We fit automation into clinical laboratories. A newborn screening laboratory needs a bench autosampler that takes dried blood spot cards and feeds the extracts to its mass spectrometer; more sites will follow.

1. Volume: 40 machines a year.
2. Cards: 84.67 x 53.2 x 0.6 mm, with four spots in a row, 13.5 mm apart and 19 mm from the lower edge. At least 450 cards a load, taken in any order.
3. For each card: take a picture, lay internal standard evenly over a spot of up to 9 mm without touching it, then wash out a 4 mm circle and pass the extract on. No punching.
4. Solvent is mostly methanol. Everything between pump and card must bear 50 bar.
5. Whatever touches a spot is cleaned between cards. Parts that wear or clog come out without dismantling the machine.
6. Bench space: 1,250 mm wide and 950 mm deep with doors shut; 1,100 mm high with bottles on and doors open. Net mass 120 kg.
7. One person loads from the front, with cards in carriers that cannot go in the wrong way round.
8. Site services: 230 V, 100 W on average; air at 4 to 8 bar in 6 mm tube; Ethernet; all from the left. Analyser and waste are at the right rear. The analyser takes 1/16 inch tube and a contact closure. The fume hose has a 75 mm bore.
9. Six GL45 bottles: four standards, one wash, one extraction solvent.
10. Opening any guard stops all drives. If air or power fails, no card may drop and nothing may sink. IEC 61010-1 applies.

The maker has the usual shop of a laboratory equipment firm: welding, sheet metal, turning, milling, plastics work, printing and assembly, with suppliers for castings, mouldings, extrusions, finishing, circuit boards, drives and pneumatics.

The designer's answer:

**Storing 450 cards and reaching each one**

1. *Cards stand on edge.* One flat layer on 910 x 400 mm holds about 70 cards, and stacks would bury the rest. Standing at a pitch of 8, 50 cards take 392 mm. Five racks of two lanes hold 500; four would hold 400, too few.

2. *The pitch follows from the jaws.* Each fork is 4 thick and opens by 2, so its outer face lies 6.3 from the card's middle. The next card's face is at 7.7, which leaves 1.4. At a pitch of 6 they would collide.

3. *Cards travel to fixed stations.* A press on the moving head would need an anvil behind the card, but only 7.4 is free between cards. The card must come out anyway, so camera, sprayer and press stand behind a partition, each behind a slot of 150 x 15.

4. *A gantry carries the card.* An arm on a column at the racks' rear would need 600 reach (√(409² + 441²)) and one more turning axis to keep its jaws parallel to the lanes. X and Y on screws do without it. A swivel then lays the card flat.

**Holding the head out over the racks**

5. *One X beam at the rear, with Y as a cantilever.* A second beam in front would add 6.6 kg (2,474 mm² x 984 mm x 2.7 g/cm³) and hang 25 into the door's opening. The price is twist. A 4 kg head 450 before the beam gives 18 N m, and about 3 kg of Y beam, rails and screw add 6.5. Two size 15 rails, 84 apart, turn that into 290 N a rail on two blocks, against 11.4 kN each.

6. *The beam is an open 6063 channel, 148 x 56.* If its ends may warp, it twists by TL/4GJ = 24,500 x 984 / (4 x 26,000 x 92,000) = 0.0025 rad, which alone lowers the jaws by 1.1 at the front slot. This repeats, so each rack's corners are taught. The grooves also open into funnels that catch a card 1.9 off.

7. *Drives.* A lead of 10 at 1,500 rpm gives 250 mm/s. X must stop within the 7.5 between switch and buffer, at 4.2 m/s². An estimated 11.3 kg needs 47 N, and the screw's inertia adds about 76 N, against 180 N rated and 640 N peak. Y stops in 5: 25 N for 4 kg and 21 N for its screw, from the same motor. Rotor and pulleys come on top and are to be tested. A plain 16 mm bar on these bearings would whip near 3,000 rpm; the thread's root lowers that. To keep 1,500 under 80% of it, the root must be at least about 10, which the supplier has to confirm. Both axes are level and need no brake.

8. *Bearings and grease.* A preloaded 7000 pair fixes each screw, and a 608 lets it grow. Taut steel bands under both channels keep grease off the cards.

**Picking and turning a 0.6 mm card**

9. *Lift.* A card stands on the 8 mm base between combs 63 high, so it must rise 55. A twin-rod air slide of 60 leaves 5. At 6 bar it gives 75 N, and at 4 bar 50 N, against 3 N of weight.

10. *Swivel.* Only 0 and 90 degrees are needed, so an air rotary table with end stops replaces a motor. Held flat and extended, 0.3 kg at 0.153 m needs 0.45 N m of its 1.8, or of 1.2 at 4 bar.

11. *Jaws.* A self-centring gripper, 20 N a finger, carries milled forks that grip the card's top and sides and leave the spots free. A spring shuts it, and check valves lock lift and swivel when air fails.

**Washing out a 4 mm circle**

12. *Press.* The plunger's rim is 4 inside and 6 outside. Solvent at 50 bar lifts it with 5 x 28.3 = 141 N. A 50 bore cylinder gives 785 N at 4 bar and 1,570 N at 8. Its seals' friction changes with wear and can't be trusted to hold the ram up when air fails, so a pilot-operated check valve locks the port under the piston; a manual release lets out the air that it traps.

13. *A closed frame.* Blocks on the module plate alone would put 1,570 x 34 / 14 = 3.8 kN into the anvil block's two M6 screws and tilt the tip. Two pillars 42 behind the axis share the load: they carry 702 N and the plate 868 N. The anvil block then sees about 4.5 N/mm².

14. *Wear and cleaning.* The plunger is a short 316 piece on the ram's spigot, held by one set screw. A frit protects the outlet. Between cards an acetal paddle closes a small chamber round the tip, for washing and drying.

15. *Standard.* The nozzle stands still, and X and Y sweep the card under it in five lines over a 10 mm square. A moving nozzle would need its own axes.

**Keeping solvent from mains**

16. A divider parts the rear bay. Services enter on the dry left; pumps, injection valve and drip tray lie on the wet right, beside the line outlet. A fan blows in over the electrics, and the air leaves by a 75 mm spigot. The hatch is PET, which bears methanol.

17. Switches at door, hatch, both side panes and roof feed a safety relay that cuts drives, pumps and valves. Panes and roof are screwed on, but without switches of their own they would miss "any guard". An exhaust valve then vents the air.

**Making 40 a year**

- Frame: sawn 6063 tubes, 4 thick, on milled spigots. A weldment this size would need straightening and machining. M6 threads go into bars, plugs and corner cubes, not into the tubes' walls.
- Sheet covers, walls and brackets: laser-cut, and folded where their shape needs it, so no tools are paid for.
- Beams: sawn channels with milled rail shoulders. Carriages and end plates: milled from 6061, bearing seats bored.
- Dowels from the frame to the lift slide: of each pair, one sits in a slot pointing at the other, so their distance may scatter.
- Wetted turned parts: 316, passivated.
- Bought: rails, screws, closed-loop steppers, air units, syringe pumps, ten-port valve, relay, 24 V 350 W supply.

**Leads that move**

- X chain: radius 60, ten diameters of its 6 mm lead, lying in a tray before the beam.
- Y chain: radius 38, 7.6 diameters of its 5 mm leads, in a duct beside the Y beam.
- Two corrugated conduits loop round swivel and lift.

**Order of assembly and service**

1. Side frames, long rails, feet, deck.
2. X module hung on its dowels, then bolted and shimmed; Y module with the head.
3. Stations, pumps and electrics on the module plate, which is dowelled to the deck.
4. Partition, paddle, divider, drip tray, chains, leads and pressure test.
5. Rack stop, guides, guard switches and racks.
6. Door, panes, roof, rear cover, hatch, bottles; then, with the guards shut, teach the positions.

For service, eight screws free the hatch, and the plunger leaves between the pillars.

**Check against the brief**

What 4, 6 and 10 below say must be changed, specified or worked out is still missing from the model that follows, and it holds up release.

1. 40 a year: not shown until the shop's hours for each machine are worked out; no piece needs its own moulding or casting tool, though beams, rack fronts and door bar may need extrusion dies.
2. 450 cards: met, 500. The outermost lanes lie only about 4 before the X switches trip, and the front slots 4 before Y's.
3. Picture, standard, 4 mm circle: functions met, field 10 mm; evenness to be tested.
4. 50 bar: the press force is met even at 4 bar; tightness through paper to be tested. Relief valves open at 45. The plunger's tube nuts bear 340; injection valve, pressure sensors, capillaries and the sprayer's 1/4-28 nut have no rating in the model yet, and must be specified for at least 50 before release.
5. Cleaning: carry-over to be tested. Wear parts: met; plunger, frit, paddle and spray needle come out through the hatch's opening of 424 x 330.
6. Width 1,104 and depth 856 with the door shut, height 921 with it open: met. The door swings about 450 out in front as it opens. Mass: missed, estimated at 134 kg; the thick plates and tubes that keep the stations in line cost it. They must lose at least 14 kg, by pockets in deck and module plate and by thinner tube walls; whether that saves enough, with something over for the estimate's error, and how far the stations then give has to be worked out.
7. Front loading: met; an off-centre guide admits a rack one way only.
8. Connections: met, though the contact closure's cable starts on the left and must run round the back to the analyser. Average of 100 W: to be tested.
9. Six bottles: met.
10. Guards: door, hatch, rear cover, side panes and roof cut all drives; how far the axes coast is to be tested. There is no separate stop button. Air or power failure: lift, swivel and the press's ram are locked, and the spring's grip is to be tested. IEC 61010-1: to be tested. Nothing in the model senses a stopped fan or extraction; how much methanol vapour then gathers, and what must shut off, has to be worked out before release.

design.py (build123d, millimetres) builds the pieces and their assembly, and ends with product, the parts list, where each made piece names the folder of its shop programs. Its other words: bodies: what moves as one, the first standing still; joins: how the copies of a body hold; joints: a tree, each at 0 in the pose drawn; after: joints that move first; holds_by: the pair that keeps a setting, or hand, or load; stops: copies that meet at the end of a range; couples: gears, screws, belts and cables; cables: drawn only; order: each copy with the way it comes from, and how far; show: about six seconds of the product at work; yearly: how many are made in a year; spec: the ratings, loads, sizes and flows of such a product; drives: what moves each axis; tools: tool points with their payload; unit: two parts of one bought reducer or screw. Part 1 of 6:

FILE: design.py
"""Dried blood spot autosampler: a gantry takes cards from five racks to a camera, a sprayer and an extraction press."""

import math
from functools import cache
from typing import NamedTuple

from build123d import *


X, Y, Z = Vector(1, 0, 0), Vector(0, 1, 0), Vector(0, 0, 1)
BOTH = (-1, 1)
HERE = Location()
STANDING, HANGING = (Align.CENTER, Align.CENTER, Align.MIN), (Align.CENTER, Align.CENTER, Align.MAX)
CUT = Mode.SUBTRACT
LEAD_IN = 0.5  # chamfer at the mouth of a seat
EDGE_BREAK = 0.3  # on cut edges that a hand meets
DOWEL_ROOM = 0.5  # beyond a dowel's end, in a blind hole or slot
DOWEL_SLOT, DOWEL_SLOT_PLAY = 1, 0.02  # of two dowels far apart, the second lies in a slot: so much longer than wide, and so much wider than the pin


class Screws(NamedTuple):
    """Like screws, each placed by the face that its head bears on."""
    head: str
    d: float
    length: float
    at: list


def facing(point, way, across=None):
    """A place whose z points that way."""
    return Location(Plane(point, x_dir=across or (Y if abs(way.X) > 0.5 else X), z_dir=way))


def screws(head, d, length, way, points):
    return Screws(head, d, length, [facing(p, way) for p in points])


def dowels(d, length, way, points):
    """Pins ISO 2338 m6 in reamed holes, half on each side of a joint; each is pressed into the piece that it points away from."""
    return Screws("dowel", d, length, [facing(p, way) * Pos(0, 0, -length / 2) for p in points])


def spread(group, frames):
    """The same screws once in each frame."""
    return group._replace(at=within(frames, *group.at))


def within(frames, *places):
    return [frame * at for frame in frames for at in places]


def square(a, b):
    return [(i * a, j * b) for i in BOTH for j in BOTH]


# ---- Threads and screw heads, ISO metric
PITCH = {2.5: 0.45, 3: 0.5, 4: 0.7, 5: 0.8, 6: 1, 8: 1.25, 10: 1.5}
CORE = {2.5: 2.05, 3: 2.5, 4: 3.3, 5: 4.2, 6: 5, 8: 6.8, 10: 8.5}
CLEARANCE = {2.5: 2.9, 3: 3.4, 4: 4.5, 5: 5.5, 6: 6.6, 8: 9, 10: 10.5}
COUNTERBORE = {2.5: 5, 3: 6.2, 4: 7.6, 5: 9.5, 6: 11, 8: 14}
CAP_HEAD = {2.5: 4.5, 3: 5.5, 4: 7, 5: 8.5, 6: 10, 8: 13}
BUTTON_HEAD = {3: 5.7, 4: 7.6, 5: 9.5, 6: 10.5}
SOCKET = {2.5: 2, 3: 2.5, 4: 3, 5: 4, 6: 5, 8: 6}
SUNK_HEAD = 2.24  # times the thread's diameter, ISO 10642
FINE, FINE_PITCH = 10, 1  # M10 x 1, for thin nuts
THIN_NUT = 5
HIGH_PORT, HIGH_PITCH = 4.83, 0.794  # 10-32 UNF port for 1/16 inch tube
LOW_PORT, LOW_PITCH = 6.35, 0.907  # 1/4-28 UNF flat-bottom port
AIR_PORT = 5  # M5 air port
LARGE_AIR_PORT, LARGE_AIR_PITCH = 9.73, 0.907  # G1/8
# The pulleys' set screws, the spindles' lock nuts, the press's ram and all screws on the moving axes go in with medium threadlocker.

# ---- Cabinet
WIDTH, DEPTH, HEIGHT = 1100, 800, 600
FOOT, FOOT_D, FOOT_STUD = 12, 25, 10
TUBE, SILL = 40, 80
TUBE_WALL = 4
TOP, DECK_Z = FOOT + HEIGHT, FOOT + SILL
UNDER = TOP - TUBE
RAIL_Z, SILL_Z = TOP - TUBE / 2, FOOT + SILL / 2
HALF, MIDDLE = WIDTH / 2, DEPTH / 2
INNER = HALF - TUBE
POST_X = HALF - TUBE / 2
LONG_RAIL, SIDE_RAIL = WIDTH - 2 * TUBE, DEPTH - 2 * TUBE
CORNER_BALL = 28.5  # radius of the facet on a corner cube

CORNERS = [Pos(x, y) * Rot(0, 0, 90 * k) for k, (x, y) in enumerate([(-POST_X, TUBE / 2), (POST_X, TUBE / 2), (POST_X, DEPTH - TUBE / 2), (-POST_X, DEPTH - TUBE / 2)])]
POST_TURNS = [Rot(0, 0, 90), HERE, Rot(0, 0, 90), HERE]  # x toward the side opening
SPIGOT_PLAY, SPIGOT_LENGTH, SPIGOT_FLOOR, SPIGOT_LEAD_IN = 0.4, 30, 6, 1  # spigots join the tubes from inside, each drawn against the wall with its screw
SPIGOT = TUBE - 2 * TUBE_WALL - SPIGOT_PLAY
SILL_SPIGOT = SILL - 2 * TUBE_WALL - SPIGOT_PLAY
PLUG_LENGTH = 76
SILL_BOLT_Z = (-18, 10)  # staggered, so that the two sills' bolts miss each other in the plug
SILL_SPIGOTS = [facing((TUBE / 2, 0, SILL_Z), X, Y), facing((0, TUBE / 2, SILL_Z), Y, X)]
RAIL_SPIGOTS = [facing((TUBE / 2, 0, RAIL_Z), X, Y), facing((0, TUBE / 2, RAIL_Z), Y, X)]
POST_SPIGOT = facing((0, 0, UNDER), -Z, X)
TOP_SPIGOTS = [place for corner, turn in zip(CORNERS, POST_TURNS) for place in (corner * RAIL_SPIGOTS[0], corner * RAIL_SPIGOTS[1], corner * turn * POST_SPIGOT)]
LOW_SPIGOTS = [corner * at for corner in CORNERS for at in SILL_SPIGOTS]
CUBE_BOLT = screws("cap", 6, 16, Z, [(0, 0, SPIGOT_FLOOR)])
SILL_BOLTS = screws("cap", 6, 20, Z, [(0, z, SPIGOT_FLOOR) for z in SILL_BOLT_Z])
TUBE_SCREW = screws("button", 5, 12, X, [(TUBE / 2, 0, SPIGOT_LENGTH / 2)])
SILL_SCREW = screws("button", 5, 12, X, [(TUBE / 2, sum(SILL_BOLT_Z) / 2, SPIGOT_LENGTH / 2)])
TUBE_SCREWS, SILL_SCREWS = spread(TUBE_SCREW, TOP_SPIGOTS), spread(SILL_SCREW, LOW_SPIGOTS)
FOOT_STUDS = screws("stud", 6, FOOT_STUD, -Z, [(x, y, FOOT) for x in (-POST_X, 0, POST_X) for y in (TUBE / 2, DEPTH - TUBE / 2)])
NUT_BAR, NUT_BAR_HOLES = (130, 25, 10), 100  # inside a tube, where its wall is too thin for M6
NUT_BAR_SCREW = screws("sunk", 4, 12, Z, [(0, 0, 0)])
FOOT_BARS = [facing((NUT_BAR_HOLES / 2, y, FOOT), -Z) for y in (TUBE / 2, DEPTH - TUBE / 2)]

LONG_RAILS = [Pos(0, y, RAIL_Z) for y in (TUBE / 2, DEPTH - TUBE / 2)]
LONG_SILLS = [Pos(0, y, SILL_Z) for y in (TUBE / 2, DEPTH - TUBE / 2)]
SIDE_RAILS = [Pos(-POST_X, MIDDLE, RAIL_Z), Pos(POST_X, MIDDLE, RAIL_Z) * Rot(0, 0, 180)]
SIDE_SILLS = [Pos(-POST_X, MIDDLE, SILL_Z), Pos(POST_X, MIDDLE, SILL_Z) * Rot(0, 0, 180)]

# ---- Deck
DECK_T, GAP = 8, 0.5
DECK = Pos(0, MIDDLE, DECK_Z - DECK_T)
DECK_ANGLE, DECK_ANGLE_LENGTH = 40, 950
DECK_ANGLES = [Pos(0, TUBE, DECK_Z - DECK_T), Pos(0, DEPTH - TUBE, DECK_Z - DECK_T) * Rot(0, 0, 180)]
DECK_SCREW_X = (-450, -150, 150, 450)
ANGLE_BOLTS = screws("cap", 4, 10, Y, [(x, TUBE_WALL, -24) for x in range(-420, 421, 140)])
DECK_SCREWS = screws("sunk", 4, 12, Z, [(x, DECK_ANGLE / 2, DECK_T) for x in DECK_SCREW_X])
DOOR_LEAD_XY, RACK_LEAD_XY, BAY_LEAD_XY, TRAY_DRAIN_XY = DECK_HOLES = [(495, 56), (-482, 485), (-480, 700), (275, 704)]

# ---- Panes, roof and the blocks that hold them
BLOCK_W, BLOCK_H, BLOCK_DEEP = 20, 20, 26
BLOCK_EDGE, BLOCK_BOLT_BACK, BLOCK_GRIP = 12, 19, 13
PANE_T = 4
PANE_X = HALF - 1 - PANE_T
ROOF_T, RIB_W, RIB_T = 3, 25, 10
ROOF_Z = TOP - ROOF_T  # sealant fills the joint round the roof; it is not drawn
RIB_X, RIB_SCREW_Y = (-350, 0, 350), (300, 540)
EDGE_Y = (TUBE + BLOCK_EDGE, DEPTH - TUBE - BLOCK_EDGE)
PANE_Z = (DECK_Z + BLOCK_EDGE, UNDER - BLOCK_EDGE)
PANE_BLOCK_Y, PANE_MID_Z = (75, 320), 331
BAY_SCREW_YZ = [(565, PANE_Z[0]), (685, PANE_Z[0]), (565, PANE_Z[1]), (745, PANE_Z[1]), (745, PANE_MID_Z)]


def block_at(point, out, up):
    """A pane block whose face looks out and which stands up from its seat."""
    return facing(point, out, up.cross(out))


SIDE_BLOCKS = [block_at((s * PANE_X, y, z), X * s, up) for s in BOTH for y, z, up in
               [*((y, PANE_Z[0], Z) for y in PANE_BLOCK_Y), *((y, PANE_Z[1], -Z) for y in PANE_BLOCK_Y), (EDGE_Y[0], PANE_MID_Z, Y)]]
RIB_BLOCKS = [block_at((x, y, ROOF_Z - RIB_T), Z, up) for x in RIB_X for y, up in zip(EDGE_Y, (Y, -Y))]
ROOF_BLOCKS = [block_at((s * 250, EDGE_Y[1], ROOF_Z), Z, -Y) for s in BOTH]
TRAY_BLOCKS = [block_at((s * (INNER - BLOCK_EDGE), 130, ROOF_Z), Z, X * -s) for s in BOTH]  # under the bottle trays
STOP_Y, PAD_T = 11, 3
STOP_BLOCKS = [block_at((s * (INNER - BLOCK_EDGE), STOP_Y, PANE_Z[0]), -Y, X * -s) for s in BOTH]  # door stops, on the posts
CATCH_X = 469  # the catch and the door's switch stand beside the racks' way out
CATCH_D, STRIKER_T, CATCH_GAP = 10, 1, 0.5  # a magnet holds the door on its stops with about 8 N
CATCH_BLOCK = block_at((-CATCH_X, STOP_Y + STRIKER_T + CATCH_GAP, PANE_Z[0]), -Y, Z)
FRAME_BLOCKS = SIDE_BLOCKS + RIB_BLOCKS + ROOF_BLOCKS + TRAY_BLOCKS + STOP_BLOCKS + [CATCH_BLOCK]
BLOCK_BOLT = screws("cap", 4, 20, Y, [(0, BLOCK_GRIP - BLOCK_EDGE, -BLOCK_BOLT_BACK)])
BLOCK_BOLTS = spread(BLOCK_BOLT, FRAME_BLOCKS)
PANE_SCREW = screws("button", 4, 10, Z, [(0, 0, PANE_T)])
SHEET_SCREW = screws("button", 4, 10, Z, [(0, 0, ROOF_T)])
PANE_SCREWS = spread(PANE_SCREW, SIDE_BLOCKS)
BAY_PANE_SCREWS = Screws("button", 4, 8, [facing((s * (PANE_X + PANE_T), y, z), X * s) for s in BOTH for y, z in BAY_SCREW_YZ])
SIDES = [facing((s * PANE_X, 0, 0), X, Y) for s in BOTH]  # x rearward, y up
ROOF = Pos(0, MIDDLE, ROOF_Z)
RIBS = [Pos(x, MIDDLE, ROOF_Z - RIB_T) for x in RIB_X]
RIB_END_SCREWS = screws("button", 4, 20, Z, [*((x, EDGE_Y[0], TOP) for x in RIB_X), (0, EDGE_Y[1], TOP)])  # the outer ribs' rear ends rest on their blocks
RIB_SCREWS = screws("button", 4, 10, Z, [(x, y, TOP) for x in RIB_X for y in RIB_SCREW_Y])
ROOF_SCREWS = spread(SHEET_SCREW, ROOF_BLOCKS)
BEAM_ROOF_SCREWS = screws("button", 4, 10, Z, [(s * (INNER - BLOCK_EDGE), 560, TOP) for s in BOTH])
GROMMET_XY, GROMMET_HOLE = (470, 720), 16  # all solvent tubes enter over the bay's wet side

# ---- Rear cover
REAR_T, REAR_MARGIN = 1.5, 5
REAR = facing((0, DEPTH, FOOT + HEIGHT / 2), Y, -X)
REAR_SCREWS = screws("button", 4, 8, Y, [(x, DEPTH + REAR_T, z) for x in DECK_SCREW_X for z in (SILL_Z, RAIL_Z)])
FAN_SIDE, FAN_T, FAN_HOLES = 80, 25, 71.5
FAN = facing((-385, DEPTH, 200), -Y)  # blows in over the electrics; its air leaves by the wet side's spigot, to the laboratory's extraction
FAN_SCREWS = screws("button", 4, 8, -Z, [(x, y, -REAR_T) for x, y in square(FAN_HOLES / 2, FAN_HOLES / 2)])
EXHAUST, EXHAUST_BORE = facing((290, DEPTH + REAR_T, 530), Y), 70
VENT_W, VENT_PITCH = 4, 8
LINE_PORT_XZ, LINE_SLIT = (490, 106), 6  # lines to the analyser and to waste; the slit lets the cover off with them in place
HATCH_SIZE, HATCH_T, HATCH_LAP = (424, 330), 3, 16  # a clear hatch over all that needs routine care; the mains stay covered
HATCH = facing((283, DEPTH + REAR_T, 305), Y, -X)
HATCH_EDGE = [size / 2 + 9 for size in HATCH_SIZE]  # it guards the press, so it is screwed down all round and takes a key to open
HATCH_SCREWS = screws("button", 4, 10, Z, [(x, y, HATCH_T) for s in BOTH for x, y in ((s * HATCH_EDGE[0], 0), *((k * 200, s * HATCH_EDGE[1]) for k in (-1, 0, 1)))])

# ---- Door
HINGE_X, HINGE_Y, HINGE_Z = (-446, -223, 0, 223, 446), -6, 541
HINGE_W, HINGE_REACH, LEAF_T = 50, 29, 8
HINGE_CAP_W, HINGE_CAP_Z, HINGE_SEAM = 20, 25, 0.6
HINGES = [Pos(x, HINGE_Y, HINGE_Z) for x in HINGE_X]
HINGE_HOLE_X, HINGE_HOLE_Z = 15, 18
DOOR_T, STRIP_T, DOOR_GAP = 5, 3, 2
DOOR_W = LONG_RAIL - 2 * DOOR_GAP
DOOR_BOTTOM, DOOR_TOP, STRIP_BOTTOM = 104, HINGE_Z - DOOR_GAP, 511
DOOR_OPEN = 148  # the hinges' leaves meet
FASCIA_ANGLE, FASCIA_ANGLE_T = 30, 5
FASCIA = Pos(0, 0, UNDER)
DOOR = Pos(0, 0, DOOR_BOTTOM)
BAR_TOP, BAR_BOTTOM, BAR_FRONT = 14, -10, -14  # from the pane's lower front edge
BAR_BACK = STOP_Y - PAD_T
BAR_SLOT = 5.8  # takes the thickest sheet when the bar is coated; the screws draw the pane against its front wall
FASCIA_SCREWS = screws("button", 4, 10, -Z, [(x + s * HINGE_HOLE_X, TUBE / 2, UNDER - FASCIA_ANGLE_T) for x in HINGE_X for s in BOTH])
UPPER_LEAF_SCREWS = screws("button", 4, 14, Y, [(s * HINGE_HOLE_X, STRIP_T + FASCIA_ANGLE_T - HINGE_Y, HINGE_HOLE_Z) for s in BOTH])
LOWER_LEAF_SCREWS = screws("button", 4, 14, Y, [(s * HINGE_HOLE_X, DOOR_T + STRIP_T - HINGE_Y, -HINGE_HOLE_Z) for s in BOTH])
BAR_SCREWS = screws("button", 4, 12, Y, [(x, DOOR_T, BAR_TOP / 2 + 1) for x in (-420, -140, 140, 420)])
GUARD_SWITCH_SIZE = (26, 20, 10)
DOOR_SWITCH = Pos(CATCH_X, STOP_Y + GUARD_SWITCH_SIZE[1] / 2, DECK_Z)
MAGNET_D, MAGNET_T = 6, 3
MAGNET = facing((DOOR_SWITCH.position.X, BAR_BACK - MAGNET_T, BAR_BOTTOM / 2), Y)
DOOR_SWITCH_SCREWS = screws("cap", 3, 16, Z, [(s * 8, 0, GUARD_SWITCH_SIZE[2]) for s in BOTH])

# ---- Bottle trays and bottles
TRAY_T, TRAY_W, TRAY_FLOOR, TRAY_LENGTH, TRAY_H = 1.2, 175, 132, 475, 46
TRAY_SKIRT, TRAY_LIP, TRAY_LIP_DROP = 4, 17, 9
TRAYS = [Pos(s * 438, 287, TOP) for s in BOTH]
TRAY_ENDS = [Rot(0, 0, turn) * Pos(0, TRAY_LENGTH / 2) for turn in (0, 180)]  # TIG-welded in, tight all round
SMALL_BOTTLE, LARGE_BOTTLE = (82, 146), (98, 194)  # across, high
NECK, NECK_PITCH = 45, 4  # GL45
CAP_D, CAP_H, CAP_ROOF = 52, 28, 6
SMALL_BOTTLES = [Pos(x, y, TOP + TRAY_T) for x, y in ((-447, 96), (-428, 310), (424, 96), (420, 292))]
LARGE_BOTTLES = [Pos(x, y, TOP + TRAY_T) for x, y in ((-437, 200), (430, 196))]
CAPS = [at * Pos(0, 0, size[1]) for places, size in ((SMALL_BOTTLES, SMALL_BOTTLE), (LARGE_BOTTLES, LARGE_BOTTLE)) for at in places]

# ---- Racks and cards
CARD_W, CARD_H, CARD_T = 84.67, 53.2, 0.6
SPOT_UP, SPOT_PITCH = 19, 13.5
RACK_PITCH, RACK_W, RACK_LENGTH, RACK_H, RACK_Y = 182, 181, 408, 63, 280
SLOTS, SLOT_PITCH = 50, 8
COMB_T, GROOVE = 6, 3.8
FUNNEL, FUNNEL_H = 1.5, 6  # each groove opens out at the top, and catches a card that arrives 1.9 off
BASE_T, FRONT_T, BACK_T = 8, 6, 4
LANE_X = RACK_W / 4
BASE_W = RACK_W - 2 * COMB_T
BASE_WINDOW = (46, 340)
GRIP_R, GRIP_REACH = 8.5, 20  # the roll along a rack's front
RACKS = [Pos(k * RACK_PITCH, RACK_Y, DECK_Z) for k in range(-2, 3)]
SLOT_Y = [(k - (SLOTS - 1) / 2) * SLOT_PITCH for k in range(SLOTS)]
SIDE_COMBS = [facing((s * RACK_W / 2, 0, 0), X * -s, Y * -s) for s in BOTH]
CENTRE_COMB = facing((0, 0, BASE_T), X, Y)
BASE_SCREW_Z = 5
COMB_SCREWS = Screws("sunk", 3, 12, [facing((s * RACK_W / 2, k * 13 * SLOT_PITCH, BASE_SCREW_Z), X * s) for s in BOTH for k in (-1, 0, 1)])
CENTRE_SCREWS = screws("sunk", 3, 16, -Z, [(0, s * 16 * SLOT_PITCH, 0) for s in BOTH])
END_SCREW_XZ = [(-70, BASE_SCREW_Z), (70, BASE_SCREW_Z), (0, 40)]  # into the base and the centre comb
FRONT_SCREWS = screws("sunk", 3, 12, -Y, [(x, -RACK_LENGTH / 2 - FRONT_T, z) for x, z in END_SCREW_XZ])
BACK_SCREWS = screws("sunk", 3, 10, Y, [(x, RACK_LENGTH / 2 + BACK_T, z) for x, z in END_SCREW_XZ])
COMB_DOWEL_XZ = (RACK_W / 2 - 2.5, 50)  # front and back hold the side combs' tops upright
COMB_DOWELS = Screws("dowel", 2, 8, [at for end in BOTH for at in dowels(2, 8, Y * end, [(s * COMB_DOWEL_XZ[0], end * RACK_LENGTH / 2, COMB_DOWEL_XZ[1]) for s in BOTH]).at])
# A rack slides in like a drawer along a pointed guide, which lies off centre so that it fits one way round only
GUIDE_X, GUIDE_W, GUIDE_T, GUIDE_LENGTH, GUIDE_POINT, GUIDE_PLAY = 12.5, 12, 4, 400, 30, 0.3
GUIDES = within(RACKS, Pos(GUIDE_X, 0))
GUIDE_SCREWS = screws("sunk", 3, 10, Z, [(0, k * 160, GUIDE_T) for k in (-1, 0, 1)])
# A magnet holds it against the stop, whose pin lets only a rack that lies flat on the deck come up to its switch
RACK_REAR = RACK_LENGTH / 2 + BACK_T
RACK_STOP, RACK_STOP_SIZE = Pos(0, RACK_Y + RACK_REAR, DECK_Z), (900, 12, 20)
RACK_STOP_SCREWS = screws("sunk", 4, 25, Z, [(k * RACK_PITCH, RACK_STOP_SIZE[1] / 2, RACK_STOP_SIZE[2]) for k in (-2.4, -1, 1, 2.4)])
PIN_D, PIN_LENGTH, PIN_PLAY = 6, 12, 1
RACK_CATCH, RACK_PIN, RACK_SENSE = (facing((x, RACK_REAR, 11), Y) for x in (-45, -20, 35))
RACK_SWITCH_BACK = 0.5
FIRST_CARD = {-1: 10, 1: 0}
PICKED = (1, -1, 28)  # rack, lane and slot of the card in the jaws
CARDS = [RACKS[r] * Pos(lane * LANE_X, SLOT_Y[k], BASE_T) for r in (1, 2, 3) for lane in BOTH for k in range(FIRST_CARD[lane], SLOTS) if (r, lane, k) != PICKED]

# ---- Partition and module plate
WALL_T, LOWER_WALL_Y, UPPER_WALL_Y, LEDGE_Z, WALL_TOP = 2, 525, 654, 304, 566
WALL_FLANGE = 24
PLATE_T, BAY_T = 10, 4
BAY_X = PANE_X - BAY_T
PLATE_FRONT = UPPER_WALL_Y + WALL_T
PLATE_BACK = PLATE_FRONT + PLATE_T
SWIVEL_Z = 363
STATION_X, STATION_PITCH, STATION_Y = 147, 240, 700
STATIONS = [Pos(STATION_X + k * STATION_PITCH, STATION_Y, SWIVEL_Z) for k in (-1, 0, 1)]
SPRAY_AHEAD = 6  # the nozzle stands nearer the plate, so that the jaws stay clear of the wall while they sweep the card under it
CAMERA, SPRAYER, PRESS = STATIONS[0], STATIONS[1] * Pos(0, -SPRAY_AHEAD), STATIONS[2]
BACK = PLATE_BACK - STATION_Y  # the plate's rear face, seen from a station
PORT_W, PORT_H = 150, 15
LOWER_WALL = Pos(0, LOWER_WALL_Y, DECK_Z)
UPPER_WALL = facing((0, PLATE_FRONT, 0), -Y)
PLATE = facing((0, PLATE_BACK, 0), -Y)
WALL_SCREWS = screws("button", 4, 10, -Y, [(s * 531, UPPER_WALL_Y, z) for s in BOTH for z in (329, 409, 540)])
FLANGE_SCREWS = screws("button", 4, 10, Z, [(x, LOWER_WALL_Y - 14, DECK_Z + WALL_T) for x in DECK_SCREW_X])
LEDGE_SCREWS = screws("button", 4, 16, Y, [(x, PLATE_BACK, LEDGE_Z - 15) for x in (-330, 30, 330)])
CLINCH_HOLE = 5.4  # for a self-clinching nut M4
SHOE_SIZE = (40, 150, 10)  # the loaded plate stands on three shoes, which are dowelled and bolted to the deck from above
SHOES = [Pos(x, 675, DECK_Z) for x in (-420, 120, 430)]
SHOE_SCREWS = screws("sunk", 5, 20, -Z, [(s * 10, PLATE_FRONT + PLATE_T / 2 - SHOES[0].position.Y, 0) for s in BOTH])
PLATE_BOLTS = screws("cap", 5, 12, Z, [(0, s * 63, 4.5) for s in BOTH])
SHOE_DOWEL = dowels(4, 12, Z, [(0, -45, 0)])
SHOE_DOWELS = spread(SHOE_DOWEL, SHOES[::2])
BAY_SCREWS = Screws("sunk", 4, 12, [facing((s * PANE_X, PLATE_FRONT + PLATE_T / 2, z), X * s) for s in BOTH for z in (130, 370, 500)])
CABLE_PORT_XZ, CABLE_PORT_D = (0, 532), 30
BELT_NOTCH_YZ = (558, 506)  # lets the X belt's cover off past the bay side

# ---- Connector plate
PANEL_T, PANEL_W, PANEL_H = 2, 60, 162
PANEL_Y, PANEL_Z = 728, 181
PANEL = facing((-PANE_X - PANEL_T, PANEL_Y, PANEL_Z), -X, -Y)
PANEL_SCREWS = screws("button", 4, 6, Z, [(0, s * 73, 0) for s in BOTH])
INLET_CUT = (27.5, 47.5)  # IEC 60320 C14 inlet with switch and fuse
INLET, DATA_SOCKET, SIGNAL_SOCKET, AIR_INLET = Pos(0, -34), Pos(0, 9), Pos(0, 31), Pos(0, 51)
DATA_CUT, SIGNAL_CUT, AIR_CUT = 20, 12, 14


# ---- Gantry: two screw modules, each seen from its driven end, z outward, x toward the motor, y up
class Guide(NamedTuple):
    width: float
    height: float
    sink: float
    pitch: float
    stride: int  # holes from one screw to the next
    thread: float
    screw: float
    rise: float  # from the rail's seat to the block's face
    gap: float
    block_w: float
    block_l: float
    holes: tuple  # across, along
    deep: float


class Nut(NamedTuple):
    body: float
    length: float
    flange: float
    flats: float
    circle: float
    thread: float


class Module(NamedTuple):
    home: Location
    length: float
    half: float
    top: float
    bottom: float
    roof: float
    wall: float
    far_plate: float
    bolt: float
    bolt_y: tuple
    guide: Guide
    gauge: float  # from the screw to each rail
    blocks: tuple
    screw: float
    nut: Nut
    car: tuple  # the carriage's far and near ends
    car_bottom: float
    car_z: float
    buffer: tuple
    land: float  # down from the roof between the rails, which lie against its shoulders
    band: float  # width of the cover under the screw and the rails
    trip: float  # each end's switch trips so far before its buffers: the way in which the axis stops from full speed


GRIP_X = RACKS[PICKED[0]].position.X + PICKED[1] * LANE_X
GRIP_Y = RACK_Y + SLOT_Y[PICKED[2]]
BEAM_OFFSET = 29  # from the jaws' middle to the Y screw
X_LENGTH, X_Y, X_Z = 984, 525, 540
Y_FRONT, Y_END, Y_Z = 22, 584, 477
Y_CAR_OFFSET = 25  # the Y carriage's middle lies behind the swivel
X_AXIS = Module(facing((-X_LENGTH / 2, X_Y, X_Z), -X, -Y), X_LENGTH, half=74, top=32, bottom=-24, roof=8, wall=12, far_plate=17, bolt=5, bolt_y=(26, -18),
                guide=Guide(15, 15, 5.3, 60, 1, 4, 16, 28, 4.3, 34, 61.4, (26, 26), 5), gauge=42, blocks=(-31, 31), screw=16, nut=Nut(28, 57, 48, 40, 38, 5),
                car=(-61, 51), car_bottom=-30, car_z=-X_LENGTH / 2 - GRIP_X, buffer=(42, -14), land=2, band=102, trip=7.5)
Y_AXIS = Module(facing((GRIP_X + BEAM_OFFSET, Y_END, Y_Z), Y, -X), Y_END - Y_FRONT, half=45, top=23, bottom=-19, roof=6, wall=10, far_plate=12, bolt=4, bolt_y=(14, -14),
                guide=Guide(9, 6.5, 3.5, 20, 3, 3, 8, 10, 2, 20, 39.9, (15, 16), 3), gauge=22, blocks=(-48, -3), screw=12, nut=Nut(24, 40, 40, 30, 32, 4),
                car=(-68, 54), car_bottom=-21, car_z=GRIP_Y + Y_CAR_OFFSET - Y_END, buffer=(26.5, -9), land=1, band=52, trip=5)
MODULES = (X_AXIS, Y_AXIS)
LEAD, FLANGE_T = 10, 10
BUFFER_D, BUFFER_L, FAR_BUFFER_L, BUFFER_STUD = 15, 20, 10, 6  # a pair at each end; the long ones give 7 before the nut's screws would strike
BAND_T, BAND_PLAY = 0.5, 1.5  # a taut band keeps grease off the cards; the carriage straddles it
FIXED_BEARING, FLOATING_BEARING = (10, 26, 8), (8, 22, 7)  # ISO 15: a preloaded pair of 7000, and 608
BEARING_LIP, BEARING_OPENING = 1.5, 21
SHIM, SHIM_NIP = 0.5, 0.04  # the one on the outer rings starts 1 thick, and is peeled until it stands so proud of the seat
BEARING_PLATE_T = BEARING_LIP + 2 * FIXED_BEARING[2] + SHIM
SHOULDER_D, DRIVE_END_D, CAP_T = 12, 8, 3.5
CARRIAGE_PLAY = 1  # to each wall of the beam
DRIVE_ENDS = [m.home for m in MODULES]
BELT_CENTRES, BELT_W, PULLEY_PITCH_D = 105, 9, 28.65  # HTD 3M, 30 teeth
MOTOR_PLATE_T, MOTOR_PLATE_HALF, MOTOR_PLATE_X = 6, 31, (-30, 138)
MOTOR_PLATE_FACE = BEARING_PLATE_T + MOTOR_PLATE_T
MOTOR_SIDE, MOTOR_HOLES, MOTOR_PILOT, MOTOR_FLANGE, MOTOR_LENGTH, ENCODER_LENGTH = 56.4, 47.14, 38.1, 5, 56, 20  # NEMA 23
TENSION = 3
PULLEY_HUB, PULLEY_LENGTH = 7, 18
PULLEY_Z = MOTOR_PLATE_FACE + 0.5
BELT_Z = PULLEY_Z + (PULLEY_HUB + PULLEY_LENGTH) / 2
BELT_COVER_H, BELT_COVER_WALL = 23, 2.5
MOTOR = Pos(BELT_CENTRES, 0, BEARING_PLATE_T)
PULLEYS = [Pos(x, 0, PULLEY_Z) for x in (0, BELT_CENTRES)]
SHAFT_FLAT = 3.5
SET_SCREW = screws("set", 3, 6, Y, [(0, SHAFT_FLAT + 6, PULLEY_HUB / 2)])
MOTOR_PLATE_SCREWS = screws("cap", 4, 16, Z, [(x, y, MOTOR_PLATE_FACE) for x, y in square(20, 13)])
MOTOR_SCREWS = screws("cap", 4, 18, Z, [(BELT_CENTRES + x, y, MOTOR_PLATE_FACE) for x, y in square(MOTOR_HOLES / 2, MOTOR_HOLES / 2)])
BELT_COVER_SCREWS = screws("cap", 4, 10, Z, [(x, 0, MOTOR_PLATE_FACE + 5) for x in (36, 69)])  # sunk deep, so that the cover comes off close to the wall
SWITCH_D, SWITCH_LENGTH = 8, 22  # M8 x 1 inductive switches; the outermost slots lie 4 short of where they trip
CHANNEL_RUN_IN = 6  # the screw's channel runs so far into the nut's boss, for the cutter's radius


def carriage_at(m):
    return Pos(0, 0, m.car_z)


def block_face(m):
    return m.top - m.roof - m.guide.rise


def rails_at(m):
    return [facing((s * m.gauge, m.top - m.roof, -m.length / 2), -Y, Z) for s in BOTH]


def rail_holes(m):
    count = int((m.length - 24) // m.guide.pitch) + 1
    return [(k - (count - 1) / 2) * m.guide.pitch for k in range(count)]


def rail_screws(m):
    g = m.guide
    holes = rail_holes(m)[g.stride // 2::g.stride]
    return spread(screws("cap", g.thread, g.screw, Z, [(x, 0, g.height - g.sink) for x in holes]), rails_at(m))


def blocks_at(m):
    """On the carriage."""
    return [facing((s * m.gauge, m.top - m.roof, z), -Y, Z) for s in BOTH for z in m.blocks]


def block_screws(m):
    g, length = m.guide, 16 if m is X_AXIS else 20
    return spread(screws("cap", g.thread, length, Z, [(a, b, g.rise + length - g.deep + 0.5) for a, b in square(g.holes[1] / 2, g.holes[0] / 2)]), blocks_at(m))


def nut_screws(m):
    reach = m.nut.circle / 2 / math.sqrt(2)
    return screws("button", m.nut.thread, 4 * m.nut.thread, Z, [(x, y, m.car[1] + FLANGE_T) for x, y in square(reach, reach)])


def end_bolts(m, way, z):
    return screws("cap", m.bolt, 25 if abs(z + m.length) > 10 else 20, way, [(s * (m.half - m.wall / 2), y, z) for s in BOTH for y in m.bolt_y])


def near_bolts(m):
    return end_bolts(m, Z, BEARING_PLATE_T - m.bolt - 0.5)


def far_bolts(m):
    return end_bolts(m, -Z, -m.length - m.far_plate + m.bolt + 0.5)


def end_dowels(m, way, z):
    return dowels(4, 12, way, [(s * (m.half - m.wall / 2), sum(m.bolt_y) / 2, z) for s in BOTH])


def near_dowels(m):
    return end_dowels(m, Z, 0)


def far_dowels(m):
    return end_dowels(m, -Z, -m.length)


def buffer_studs(m, way, z):
    return screws("stud", 4, BUFFER_STUD, way, [(s * m.buffer[0], m.buffer[1], z) for s in BOTH])


def near_buffers(m):
    return buffer_studs(m, -Z, 0)


def far_buffers(m):
    return buffer_studs(m, Z, -m.length)


def band_screws(m):
    """The Y band's front end is held by the end plate's screws instead."""
    ends = (BEARING_PLATE_T / 2, -m.length - m.far_plate / 2)[:2 if m is X_AXIS else 1]
    return screws("button", 3, 6, -Y, [(s * m.band / 4, m.bottom - BAND_T, z) for z in ends for s in BOTH])


def nut_boss(m):
    return m.car[1] - (m.nut.length - FLANGE_T + 4), m.car[1]


def car_ends(m):
    """Where the carriage meets the near and the far buffers."""
    return -BUFFER_L - m.car[1], FAR_BUFFER_L - m.length - m.car[0]


def switch_seats(m):
    """The home switch and the far limit, each on the beam's outside, and how deep it reaches. In the roof it sees the nut's flange, or its boss from the channel's end on;
    under the saddle it sees the carriage's side. Y homes to the front, which draws a card out of any port."""
    near, far = car_ends(m)
    flange, boss = [(facing((0, m.top, z), Y), m.top - m.nut.flats / 2 - 1) for z in (near + m.car[1] + FLANGE_T - m.trip, far + nut_boss(m)[0] + CHANNEL_RUN_IN + m.trip)]
    return [flange, boss] if m is X_AXIS else [boss, (facing((m.half, -8, near + m.car[1] - m.trip), X), m.wall)]


def switches_at(m):
    return [at * Pos(0, 0, -deep) for at, deep in switch_seats(m)]


def travel(m):
    """Along the product's axes, from where the carriage is drawn."""
    return sorted(sum(Plane(m.home).z_dir) * (z - m.car_z) for z in car_ends(m))


HANGER_BOLTS = Screws("cap", 6, 30, [facing((s * X_LENGTH / 2, X_Y + k * NUT_BAR_HOLES / 2, RAIL_Z), X * -s) for s in BOTH for k in BOTH])
HANGER_DOWELS = Screws("dowel", 6, 24, [facing((s * (INNER + TUBE_WALL), X_Y + k * 64, RAIL_Z), X * -s) for s in BOTH for k in BOTH])  # they carry the module and level it
HANGER_BARS = [facing((s * INNER, X_Y, RAIL_Z), X * -s) for s in BOTH]
HANGER_SHIM = INNER - X_LENGTH / 2 - X_AXIS.far_plate  # chosen to suit the frame
SADDLE_HALF, SADDLE_Y = 66, (Y_Z + Y_AXIS.top - X_Z, X_AXIS.car_bottom)
X_LEG, Y_LEG = ((m.half - m.wall - CARRIAGE_PLAY + m.band / 2 + 1) / 2 for m in MODULES)  # the middles of a carriage's legs, beside the band
SADDLE_SCREWS = screws("cap", 4, 16, -Y, [(s * X_LEG, SADDLE_Y[0] + 4.5, z) for s in BOTH for z in (-54, 8)])
SADDLE_DOWELS = dowels(4, 12, -Y, [(s * X_LEG, SADDLE_Y[1], X_AXIS.blocks[0]) for s in BOTH])
BEAM_BOLT_Z = (-107, -41)
BEAM_BOLTS = screws("cap", 4, 45, -Y, [(s * (Y_AXIS.half - Y_AXIS.wall / 2), Y_AXIS.bottom + 4.5, z) for s in BOTH for z in BEAM_BOLT_Z])
BEAM_DOWELS = dowels(4, 12, Y, [(s * (Y_AXIS.half - Y_AXIS.wall / 2), Y_AXIS.top, sum(BEAM_BOLT_Z) / 2) for s in BOTH])
BEAM_SEAM_Y, BEAM_SEAM_DEEP = (17, 19.5), 1  # the groove along each side of the Y beam
END_PLATE_PITS, END_PLATE_SCREW_XY = (16.5, 2), (13.5, -14.5)
END_PLATE_SCREWS = screws("button", 3, 6, -Z, [(s * END_PLATE_SCREW_XY[0], END_PLATE_SCREW_XY[1], -Y_AXIS.length - Y_AXIS.far_plate - BAND_T) for s in BOTH])

# ---- Energy chains' ways. Each chain's fixed link lies where its moving link is at the middle of the travel; the links' ends are measured from the jaws
SHEET_T = 2
# The Y chain stands in a duct beside the Y beam, and bends its leads of 5 at 7.6 diameters
DUCT_T, DUCT_X, DUCT_Y, DUCT_BOTTOM, DUCT_CAP_TOP, DUCT_LID = 1.5, (59, 87), (251, 640), -76, -4, (298, 455)  # x and z from the Y screw
DUCT = Pos(GRIP_X + BEAM_OFFSET, 0, Y_Z)
BEAM_WALL_X = Y_AXIS.half - Y_AXIS.wall / 2
DUCT_SCREWS = screws("button", 4, 8, Z, [(BEAM_WALL_X, y, Y_AXIS.top + DUCT_T) for y in (315, 375, 435)])
Y_CHAIN_D, Y_CHAIN_R, Y_CHAIN_LENGTH, Y_CHAIN_X, Y_LINK = 16, 38, 408, 96, (33, 63)
Y_CHAIN_Z = [Y_Z + DUCT_BOTTOM + DUCT_T + Y_CHAIN_D / 2 + k * Y_CHAIN_R for k in (0, 2)]
FEED_X, FEED_Y, FEED_TIE_Z = BEAM_OFFSET + DUCT_X[1] - 4.5, (286, 275, 264), -32  # its three leads come down the duct's outer wall, tied to it, beside the chain's way
# The X chain lies on its side in a tray before the X beam, above all that the bridge carries past, and bends its lead of 6 at 10 diameters
TROUGH_X, TROUGH_W, TROUGH_H = (-425, 490), 150, 52
TROUGH = Pos(0, X_Y - X_AXIS.half, X_Z + X_AXIS.bottom - SHEET_T)
TROUGH_SCREWS = screws("button", 4, 8, -Y, [(x, -SHEET_T, TROUGH_H - 10) for x in range(-390, 451, 280)])
X_CHAIN_D, X_CHAIN_R, X_CHAIN_LENGTH, X_LINK = 22, 60, 612, (63, 87)
X_CHAIN_Y, X_CHAIN_Z = TROUGH.position.Y - TROUGH_W / 2, TROUGH.position.Z + SHEET_T + X_CHAIN_D / 2
X_DRIVER, X_DRIVER_X, X_DRIVER_FOOT = Pos(GRIP_X, TROUGH.position.Y - TROUGH_W - 7, Y_Z + Y_AXIS.top), (61, 89), 34  # it stands on the Y beam, before the tray's edge
X_DRIVER_SCREWS = screws("button", 4, 8, Z, [(BEAM_OFFSET + BEAM_WALL_X, y, SHEET_T) for y in (-27, -13)])
LINK_HOLE = CLEARANCE[3]

# ---- Head, seen from the swivel's axis above the card's middle
HEAD = Pos(GRIP_X, GRIP_Y, SWIVEL_Z)
HEAD_TOP = Y_Z + Y_AXIS.car_bottom - SWIVEL_Z
BRACKET_TOP = HEAD_TOP - 8  # under the Y table
COVER_T, COVER_X, COVER_FRONT, COVER_BOTTOM = 1.5, (-9, 75), -64, -42
COVER_REAR, COVER_SHORT, COVER_WAIST = 76, -26, 35
ROTARY_X, ROTARY_W, ROTARY_H = (-1, 49), 64, 144
ROTARY_PORT_X, ROTARY_PORT_Z = (4, 26), -30
SWIVEL_THROTTLES = [facing((x, ROTARY_W / 2, ROTARY_PORT_Z), Y, Z) for x in ROTARY_PORT_X]
TABLE_D, TABLE_PILOT = 45, 12
DISC_D, DISC_X = 108, (-10, -5)
BRACKET_T, BRACKET_Y, BRACKET_BOTTOM = 10, (-56, 64), -38
BRACKET_FACE = ROTARY_X[1] + BRACKET_T
TABLE_SCREWS = screws("cap", 3, 12, -Z, [(BEAM_OFFSET + s * Y_LEG, Y_CAR_OFFSET + y, BRACKET_TOP + 3.5) for s in BOTH for y in (-63, 20)])
TABLE_DOWELS = dowels(3, 8, -Z, [(BEAM_OFFSET + s * Y_LEG, Y_CAR_OFFSET + sum(Y_AXIS.blocks) / 2, HEAD_TOP) for s in BOTH])
HEAD_BOLT_X, HEAD_BOLT_Y = (8, 40), 44
HEAD_BOLTS = screws("cap", 4, 16, -Z, [(x, s * HEAD_BOLT_Y, BRACKET_TOP - BRACKET_T) for x in HEAD_BOLT_X for s in BOTH])
BRACKET_DOWELS = dowels(4, 12, Z, [(sum(HEAD_BOLT_X) / 2, s * HEAD_BOLT_Y, BRACKET_TOP) for s in BOTH])
ROTARY_SCREWS = screws("sunk", 5, 20, X, [(BRACKET_FACE, y, z) for y, z in square(22, 28)])
SPACER_D, SPACER_LENGTH, SPACER_SINK = 14, -ROTARY_W / 2 - COVER_FRONT - COVER_T, 4  # welded in behind the cover's front
COVER_FRONT_SCREWS = screws("cap", 5, 35, -Y, [(25, COVER_FRONT + COVER_T + SPACER_SINK, z) for z in (-12, 8)])  # their heads lie sunk
COVER_SIDE_SCREWS = screws("button", 3, 8, -X, [(COVER_X[0], y, (HEAD_TOP + BRACKET_TOP) / 2) for y in (-49, 57)])
DISC_SCREWS = screws("sunk", 4, 10, -X, [(DISC_X[0], y, z) for y, z in square(12, 12)])
VALVES_SIZE = (50, 68, 44)
HEAD_VALVES = facing((BRACKET_FACE, 10, -6), X)
VALVE_SCREWS = screws("cap", 4, 20, Z, [(-19, s * 26, 12) for s in BOTH])
CHECK_SIZE = (22, 32, 14)
SWIVEL_CHECK, LIFT_CHECK = CHECKS = [facing((BRACKET_FACE, 51, z), X) for z in (-18, 18)]  # they lock swivel and lift when the air goes
CHECK_SCREWS = screws("cap", 3, 20, Z, [(0, s * 12, CHECK_SIZE[2]) for s in BOTH])
Y_DRIVER_SCREWS = screws("button", 4, 8, X, [(BRACKET_FACE + SHEET_T, sum(Y_LINK) / 2 + s * 8, 44) for s in BOTH])
SLIDE_X, SLIDE_W, SLIDE_Z, STROKE = (-27, -10), 46, (-62, 46), 60
ROD_D, ROD_Y, ROD_X = 8, 11, sum(SLIDE_X) / 2
YOKE_Z, YOKE_W = (-110, -103), 44
SLIDE_SCREWS = screws("cap", 4, 16, -X, [(SLIDE_X[0] + 5.5, 0, z) for z in (-42, 34)])
SLIDE_DOWELS = dowels(3, 8, X, [(SLIDE_X[1], 0, z) for z in (-32, 24)])
THROTTLES = [facing((SLIDE_X[0], -ROD_Y - 5, z), -X, Z * s) for z, s in ((-55, 1), (39, -1))]
ADAPTER_Z = YOKE_Z[0] - 8
GRIPPER_SIZE = (22, 30, 30)
GRIPPER_Z = ADAPTER_Z - GRIPPER_SIZE[2]
YOKE_SCREWS = screws("cap", 3, 10, -Z, [(ROD_X - 1.5, s * 18, ADAPTER_Z + 3.5) for s in BOTH])
GRIPPER_SCREWS = screws("cap", 3, 10, Z, [(0, s * 9, YOKE_Z[0] - 3.5) for s in BOTH])
YOKE_DOWELS = dowels(3, 8, Z, [(SLIDE_X[1] - 3.8, s * 18, YOKE_Z[0]) for s in BOTH])
GRIPPER_DOWELS = dowels(3, 8, Z, [(s * 7, s * 11, ADAPTER_Z) for s in BOTH])
GRIPPER_THROTTLES = [facing((x, -GRIPPER_SIZE[1] / 2, ADAPTER_Z - z), -Y, way) for x, z, way in ((4, 8, -X), (3, 22, Vector(-1, 0, 0.4)))]
JAW_W, JAW_TOP, JAW_TIP, JAW_STROKE = 76, -151, -230, 2
JAW_OVERTRAVEL = 0.5  # left in each finger when it bears on a card
JAWS = [HERE, Rot(0, 0, 180)]  # the rear one first
FORK_T, PRONG_W, WEB_Z, WINDOW_W = 4, 7, (-192, -180), 34
WEB_RECESS, PRONG_BEVELS, PRONG_ANGLE = 1.5, (0.8, 2), 30  # the prongs' tips are bevelled toward the card and toward its neighbour
FORK_Y = CARD_T / 2
FORK_FACE = FORK_Y + FORK_T
JAW_BAR_H, JAW_BAR_T, JAW_BOSS_W, JAW_BOSS_T, JAW_BLEND = 13, 5, 40, 8, 8
JAW_BLEND_X = JAW_BOSS_W / 2 + math.sqrt(JAW_BLEND ** 2 - (JAW_BLEND - JAW_BOSS_T + JAW_BAR_T) ** 2)
FINGER_W, FINGER_Y = 10, (FORK_FACE - 3, FORK_FACE + 2)
JAW_BAR_Z = JAW_TOP - JAW_BAR_H / 2
FINGER_SCREW = screws("cap", 3, 10, Y, [(0, FORK_FACE + JAW_BOSS_T, JAW_BAR_Z)])
FORK_SCREWS = screws("cap", 2.5, 8, Y, [(x, FORK_FACE + JAW_BAR_T, JAW_BAR_Z + z) for x, z in square(33.5, 3)])
HELD_CARD_Z = DECK_Z + BASE_T + STROKE / 2 - SWIVEL_Z

# ---- Stations, each seen from the spot that it works on; they are behind the partition
HOOD_T, HOOD_HALF, HOOD_REAR, HOOD_Z = 3, 65, 50, (-40, 180)
HOOD_BLOCKS = [block_at((s * (HOOD_HALF - HOOD_T), BACK + BLOCK_EDGE, z), X * s, Y) for s in BOTH for z in (-24, 140)]
HOOD_SCREWS = spread(SHEET_SCREW, HOOD_BLOCKS)
ANGLE_T = 3
LENS = Pos(0, SPOT_UP - CARD_H / 2, 115)
LENS_D, LENS_LENGTH, CAMERA_SIDE, CAMERA_H, FILTER_D = 26, 40, 38, 30, 24
CAMERA_BRACKET_SCREWS = screws("cap", 4, 10, Y, [(s * 15, BACK + ANGLE_T, 74) for s in BOTH])
CAMERA_SCREWS = screws("cap", 3, 8, -Z, [(x, y, -ANGLE_T) for x, y in square(15, 13)])
SPRAY_Z, SPRAY_BRACKET_W, SPRAY_BRACKET_TOP, SPRAY_BRACKET_END = 30, 40, 85, 14
SPRAY_BACK, SPRAY_MOUTH = BACK + SPRAY_AHEAD, 6  # the prongs pass over the cup's mouth
SPRAY_BRACKETS = [HERE, Rot(0, 180, 0)]

SPRAY_SCREWS = screws("cap", 4, 10, Y, [(s * 12, SPRAY_BACK + ANGLE_T, 60) for s in BOTH])
NOZZLE_TIP, NOZZLE_D, NOZZLE_FLATS, NOZZLE_TOP, NOZZLE_AIR_Z = 5, 16, 13, 43, 23
NOZZLE_AIR = facing((NOZZLE_FLATS / 2, 0, NOZZLE_AIR_Z), X)
PRESS_HALF, PRESS_REAR = 35, 52
PRESS_HEAD_Z, ANVIL_BLOCK_Z = (51, 91), (-60, -32)
PILLAR_D, PILLAR_XY = 16, (22, 42)
CYLINDER_SIDE, CYLINDER_LENGTH, CYLINDER_HOLES, CYLINDER_ROD, ROD_OUT = 65.5, 70, 46.5, 16, 8  # ISO 21287, bore 50
PRESS_THROTTLES = [facing((CYLINDER_SIDE / 2, 0, z), X) for z in (8, CYLINDER_LENGTH - 8)]
BUSH = (20, 26, 25)
PLUNGER_TIP, ANVIL_TOP = 15, -0.5  # the swivel's stop screw sets the card's height over the anvil
CYLINDER_PILOT, ROD_FLATS = BUSH[0] + 2, 13
PLUNGER = PRESS * Pos(0, 0, PLUNGER_TIP) * Rot(0, 0, 90)
SEAL_D, SEAL_LAND, TIP_LENGTH, PLUNGER_FLANGE, PLUNGER_FLATS, PLUNGER_FLANGE_Z = 4, 1, 2, 42, 26, (24, 32)
# The ram is screwed to the cylinder's rod once, on the bench, between two spanners. The plunger slips onto its spigot: with one set screw slack it drops off, and leaves between the pillars
RAM = PLUNGER * Pos(0, 0, PLUNGER_FLANGE_Z[1])
RAM_D, RAM_LENGTH, RAM_STUD, RAM_FLATS = BUSH[0] - 0.03, PRESS_HEAD_Z[1] - ROD_OUT - PLUNGER_TIP - PLUNGER_FLANGE_Z[1], 14, (17, 6)
SOCKET_D, SOCKET_PLAY, RAM_SPIGOT, RAM_GROOVE = 10, 0.03, 9, (8, 4.4)
PLUNGER_SCREW = screws("set", 4, 8, -Y, [(0, -RAM_GROOVE[0] / 2 - 8, sum(PLUNGER_FLANGE_Z) / 2)])
KEY_R, KEY_PLAY, KEY_GRIP = 18, 0.2, 10  # a slot in its flange runs on a pin, which keeps the ports to the front and the rear, clear of the prongs
KEY_SLOT_END = KEY_R - 0.5
KEY_PIN = Screws("dowel", 4, 35, [facing((0, -KEY_R, PRESS_HEAD_Z[0] + KEY_GRIP), -Z)])
KEY_TIGHT = 0.02  # the pin hangs by its press fit alone, so its hole is reamed this much under
NOSE_FLATS, NOSE_LENGTH = 14, 8
PLUNGER_PORT_Z, PORT_THREAD, PORT_FLOOR = 5.7, 5, 6.5
TIP_BORE, PORT_BORE, BORE_X = 0.5, 0.7, 1.2  # the finest drills that reach; each side holds 2 microlitres
FRIT_D, FRIT_T, FRIT_FACE = 4, 1, 2.4  # under the outlet's nut, it keeps fibres and solids from the valve and the column; the wash runs through it backward after each card
CUP_D, CUP_H, CUP_FLOOR, ANVIL_D, ANVIL_BASE = 40, 24, 6, 14, 20
DRAIN_PORT, DRAIN_X = 5, 14
O_RING, O_RING_SEAT = (11, 1.5), (14.4, 1.2)  # under the anvil, squeezed by 20%
PRESS_SCREWS = screws("sunk", 6, 20, -Y, [(s * 24, BACK - PLATE_T, z) for s in BOTH for z in (PRESS_HEAD_Z[0] + 12, sum(ANVIL_BLOCK_Z) / 2)])
TIE_BOLTS = screws("cap", 8, 140, Z, [(s * PILLAR_XY[0], PILLAR_XY[1], PRESS_HEAD_Z[1]) for s in BOTH])
CYLINDER_BOLTS = screws("cap", 6, 80, Z, [(x, y, PRESS_HEAD_Z[1] + CYLINDER_LENGTH) for x, y in square(CYLINDER_HOLES / 2, CYLINDER_HOLES / 2)])  # tightened with the ram in its bush

# ---- Wash station: between cards a paddle slides over the anvil, and the plunger shuts its tip into the paddle's well
RINSE_STROKE, RINSE_X, RINSE_W, RINSE_Y, RINSE_Z = 30, (-PRESS_HALF - 17, -PRESS_HALF), 42, (-32, 44), sum(ANVIL_BLOCK_Z) / 2
RINSE_YOKE_Y = PRESS_REAR + 1 + RINSE_STROKE
RINSE_ROD_D, RINSE_RODS = 6, [facing((sum(RINSE_X) / 2, 0, RINSE_Z + s * 9), Y) for s in BOTH]
RINSE_SCREWS = screws("cap", 4, 20, -X, [(RINSE_X[0] + 5.5, y, RINSE_Z) for y in (-10, 24)])
RINSE_THROTTLES = [facing((RINSE_X[0], y, RINSE_Z - 16), -X, -Z) for y in (RINSE_Y[0] + 10, RINSE_Y[1] - 8)]
PADDLE_W, PADDLE_T, PADDLE_NOSE, PADDLE_ROOT = 22, TIP_LENGTH + 0.5, 7, (12, 8)
WELL_D, WEIR, WEIR_Y = SEAL_D + 2 * SEAL_LAND + 1, (2, 0.8), 8.2  # the wash fills the well, and leaves over a weir at its top, down past the anvil
PADDLE = Pos(0, RINSE_STROKE, ANVIL_TOP + 0.1)
PADDLE_ARM_T, PADDLE_SCREW_Z = 4, PADDLE.position.Z + PADDLE_T - PADDLE_ROOT[1] / 2
PADDLE_SCREWS = screws("cap", 3, 12, Y, [(s * 6, RINSE_YOKE_Y + PADDLE_ARM_T, PADDLE_SCREW_Z) for s in BOTH])
ARM_SCREWS = screws("cap", 3, 10, Y, [(sum(RINSE_X) / 2, RINSE_YOKE_Y + PADDLE_ARM_T, RINSE_Z + s * 15) for s in BOTH])  # tightened with the tip in the well


# ---- On the module plate's rear face: solvent and air on the wet side of a divider, mains and board on its dry side
def on_plate(x, z):
    """y up, z away from the plate."""
    return facing((x, PLATE_BACK, z), Y, -X)


PUMPS, PUMP_BODY, PUMP_FACE_T, PUMP_STROKE = [on_plate(x, 200) for x in (170, 270, 370)], (44, 110, 100), 3, 30
PUMP_NAMES = ("standard", "wash", "extraction")
PUMP_SCREWS = screws("cap", 3, 10, Z, [(0, s * 62, PUMP_FACE_T) for s in BOTH])
INJECTOR, INJECTOR_BODY = on_plate(470, 235), (50, 50, 90)
INJECTOR_SCREWS = screws("cap", 3, 10, Z, [(0, s * 32, PUMP_FACE_T) for s in BOTH])
RELIEFS, RELIEF_SIZE = [at * Pos(-50, -10) for at in PUMPS], (24, 40, 24)  # a pressure sensor and a relief valve beside each pump
RELIEF_SCREWS = screws("cap", 3, 10, Z, [(0, s * 25, PUMP_FACE_T) for s in BOTH])
BAY_VALVES, REGULATOR = on_plate(105, 200), on_plate(267, 430)
DUMP_VALVE, DUMP_SIZE = on_plate(100, 290), (30, 40, 44)
DIVIDER_X, DIVIDER_T, DIVIDER_FLANGE = 70, 3, 25
DIVIDER_SCREWS = screws("cap", 4, 10, Y, [(DIVIDER_X - 16, PLATE_BACK + DIVIDER_T, z) for z in (130, 330, 530)])
DIVIDER_PORTS = [facing((DIVIDER_X - DIVIDER_T, y, z), X) for y, z in ((745, 260), (745, 430))]  # for cables, and for air
HATCH_MAGNET_T, SWITCH_GAP, HATCH_NOTCH = 8, 2.5, 12  # two switches in series watch opposite corners of the hatch: one on the divider, one on the rear cover
HATCH_MAGNETS = [facing((x, DEPTH + REAR_T, z), -Y) for x, z in ((DIVIDER_X + 6, 160), (450, 476))]
HATCH_SWITCH = facing((DIVIDER_X, DEPTH + REAR_T - HATCH_MAGNET_T - SWITCH_GAP - GUARD_SWITCH_SIZE[1] / 2, HATCH_MAGNETS[0].position.Z), X, Z)
COVER_SWITCH = facing((HATCH_MAGNETS[1].position.X, DEPTH, HATCH_MAGNETS[1].position.Z + MAGNET_D / 2 + SWITCH_GAP + GUARD_SWITCH_SIZE[1] / 2), -Y)
COVER_SWITCH_SCREWS = screws("button", 3, 20, -Z, [(at.position.X, 0, -REAR_T) for at in DOOR_SWITCH_SCREWS.at])
GUARD_Y, GUARD_X = 700, -440  # the side panes' switches hang under the side rails, behind the partition; the roof's is on the rear rail
PANE_SWITCHES = [facing((s * (PANE_X - HATCH_MAGNET_T - SWITCH_GAP - GUARD_SWITCH_SIZE[1] / 2), GUARD_Y, UNDER), -Z, Y) for s in BOTH]
PANE_MAGNETS = [facing((s * PANE_X, GUARD_Y, UNDER - GUARD_SWITCH_SIZE[2] / 2), X * -s) for s in BOTH]
ROOF_SWITCH = facing((GUARD_X, DEPTH - TUBE, ROOF_Z - MAGNET_T - SWITCH_GAP - GUARD_SWITCH_SIZE[1] / 2), -Y)
ROOF_MAGNET = facing((GUARD_X, DEPTH - TUBE - GUARD_SWITCH_SIZE[2] / 2, ROOF_Z), -Z)
GUARD_SWITCHES = [*PANE_SWITCHES, ROOF_SWITCH]
GUARD_SWITCH_SCREWS = spread(DOOR_SWITCH_SCREWS, GUARD_SWITCHES)
SAFETY_RELAY, RELAY_SIZE = on_plate(-505, 450), (45, 76, 60)
RELAY_SCREWS = screws("cap", 4, 10, Z, [(0, s * 44, 3) for s in BOTH])
REGULATOR_SCREWS = screws("cap", 4, 10, Z, [(s * 27, 0, 3) for s in BOTH])
SUPPLY_SEAT, SUPPLY_SIZE, CARRIER_T, CARRIER_EAR = on_plate(-385, 200), (215, 115, 30), 3, 14
SUPPLY = SUPPLY_SEAT * Pos(0, 0, CARRIER_T)
SUPPLY_SCREWS = screws("sunk", 3, 6, -Z, [(x, y, -CARRIER_T) for x, y in square(75, 25)])
CARRIER_SCREWS = screws("cap", 4, 10, Z, [(0, s * (SUPPLY_SIZE[1] + CARRIER_EAR) / 2, 0) for s in BOTH])
DRIVERS, DRIVER_SIZE = [on_plate(x, 200) for x in (-215, -110)], (76, 118, 34)
DRIVER_SCREWS = screws("cap", 4, 10, Z, [(0, s * 54.5, 3) for s in BOTH])
BOARD_SIZE, BOARD_T, STANDOFF = (200, 130), 1.6, 10
BOARD_SEAT = on_plate(-370, 420)
BOARD = BOARD_SEAT * Pos(0, 0, STANDOFF)
BOARD_HOLES = square(BOARD_SIZE[0] / 2 - 5, BOARD_SIZE[1] / 2 - 5) + square(32, BOARD_SIZE[1] / 2 - 5)
BOARD_PLUGS = {name: (x, s * 57) for s, row in (
    (-1, {"supply": 82, "relay": 62, "X power": 44, "Y power": 20, "pumps": 2, "X step": -18, "Y step": -46, "host": -63, "fan": -79}),
    (1, {"closure": 83, "guard": 70, "racks": 50, "X ends": 19, "bay": -8, "Y ends": -44, "head": -71})) for name, x in row.items()}
BOARD_PLUGS.update({"pressure": (-88, -20), "light": (-90, -38)})
STANDOFF_STUDS = screws("stud", 3, 6, Z, [(x, y, 0) for x, y in BOARD_HOLES])
BOARD_SCREWS = screws("button", 3, 6, Z, [(x, y, BOARD_T) for x, y in BOARD_HOLES])
SERVER, SERVER_SIZE = on_plate(-505, 330), (52, 80, 22)
SERVER_SCREWS = screws("cap", 3, 10, Z, [(0, s * 46, 2) for s in BOTH])
TAG_T, BITE_T = 0.8, 0.5  # under each earth tag a toothed washer bites through the coat; the threads are masked
EARTH_SCREW = screws("cap", 4, 10, Z, [(0, 0, BITE_T + TAG_T)])
EARTH_STUD = screws("button", 4, 10, Z, [(0, 0, 0)])
EARTH_BAR, EARTH_BAR_SIZE, EARTH_WAY_D = on_plate(-480, 110), (86, 9, 9), 4.2  # each earth wire has a way and a clamp screw of its own
EARTH_WAYS = [Pos(28 - 8 * k, 0, EARTH_BAR_SIZE[2] / 2) for k in range(8)]
EARTH_BAR_SCREWS = screws("cap", 4, 16, Z, [(s * 38, 0, EARTH_BAR_SIZE[2]) for s in BOTH])
MAIN_EARTH, FRAME_EARTH, DECK_EARTH = EARTHS = [on_plate(-524, 135), facing((-440, DEPTH - TUBE / 2, DECK_Z), Z, Y), facing((-380, 704, DECK_Z), Z, X)]
EARTH_STUDS = [PANEL * Pos(16, 41), REAR * Pos(470, -170, REAR_T)]
BAY_STUD = screws("sunk", 4, 12, -X, [(-PANE_X, 715, 280)])
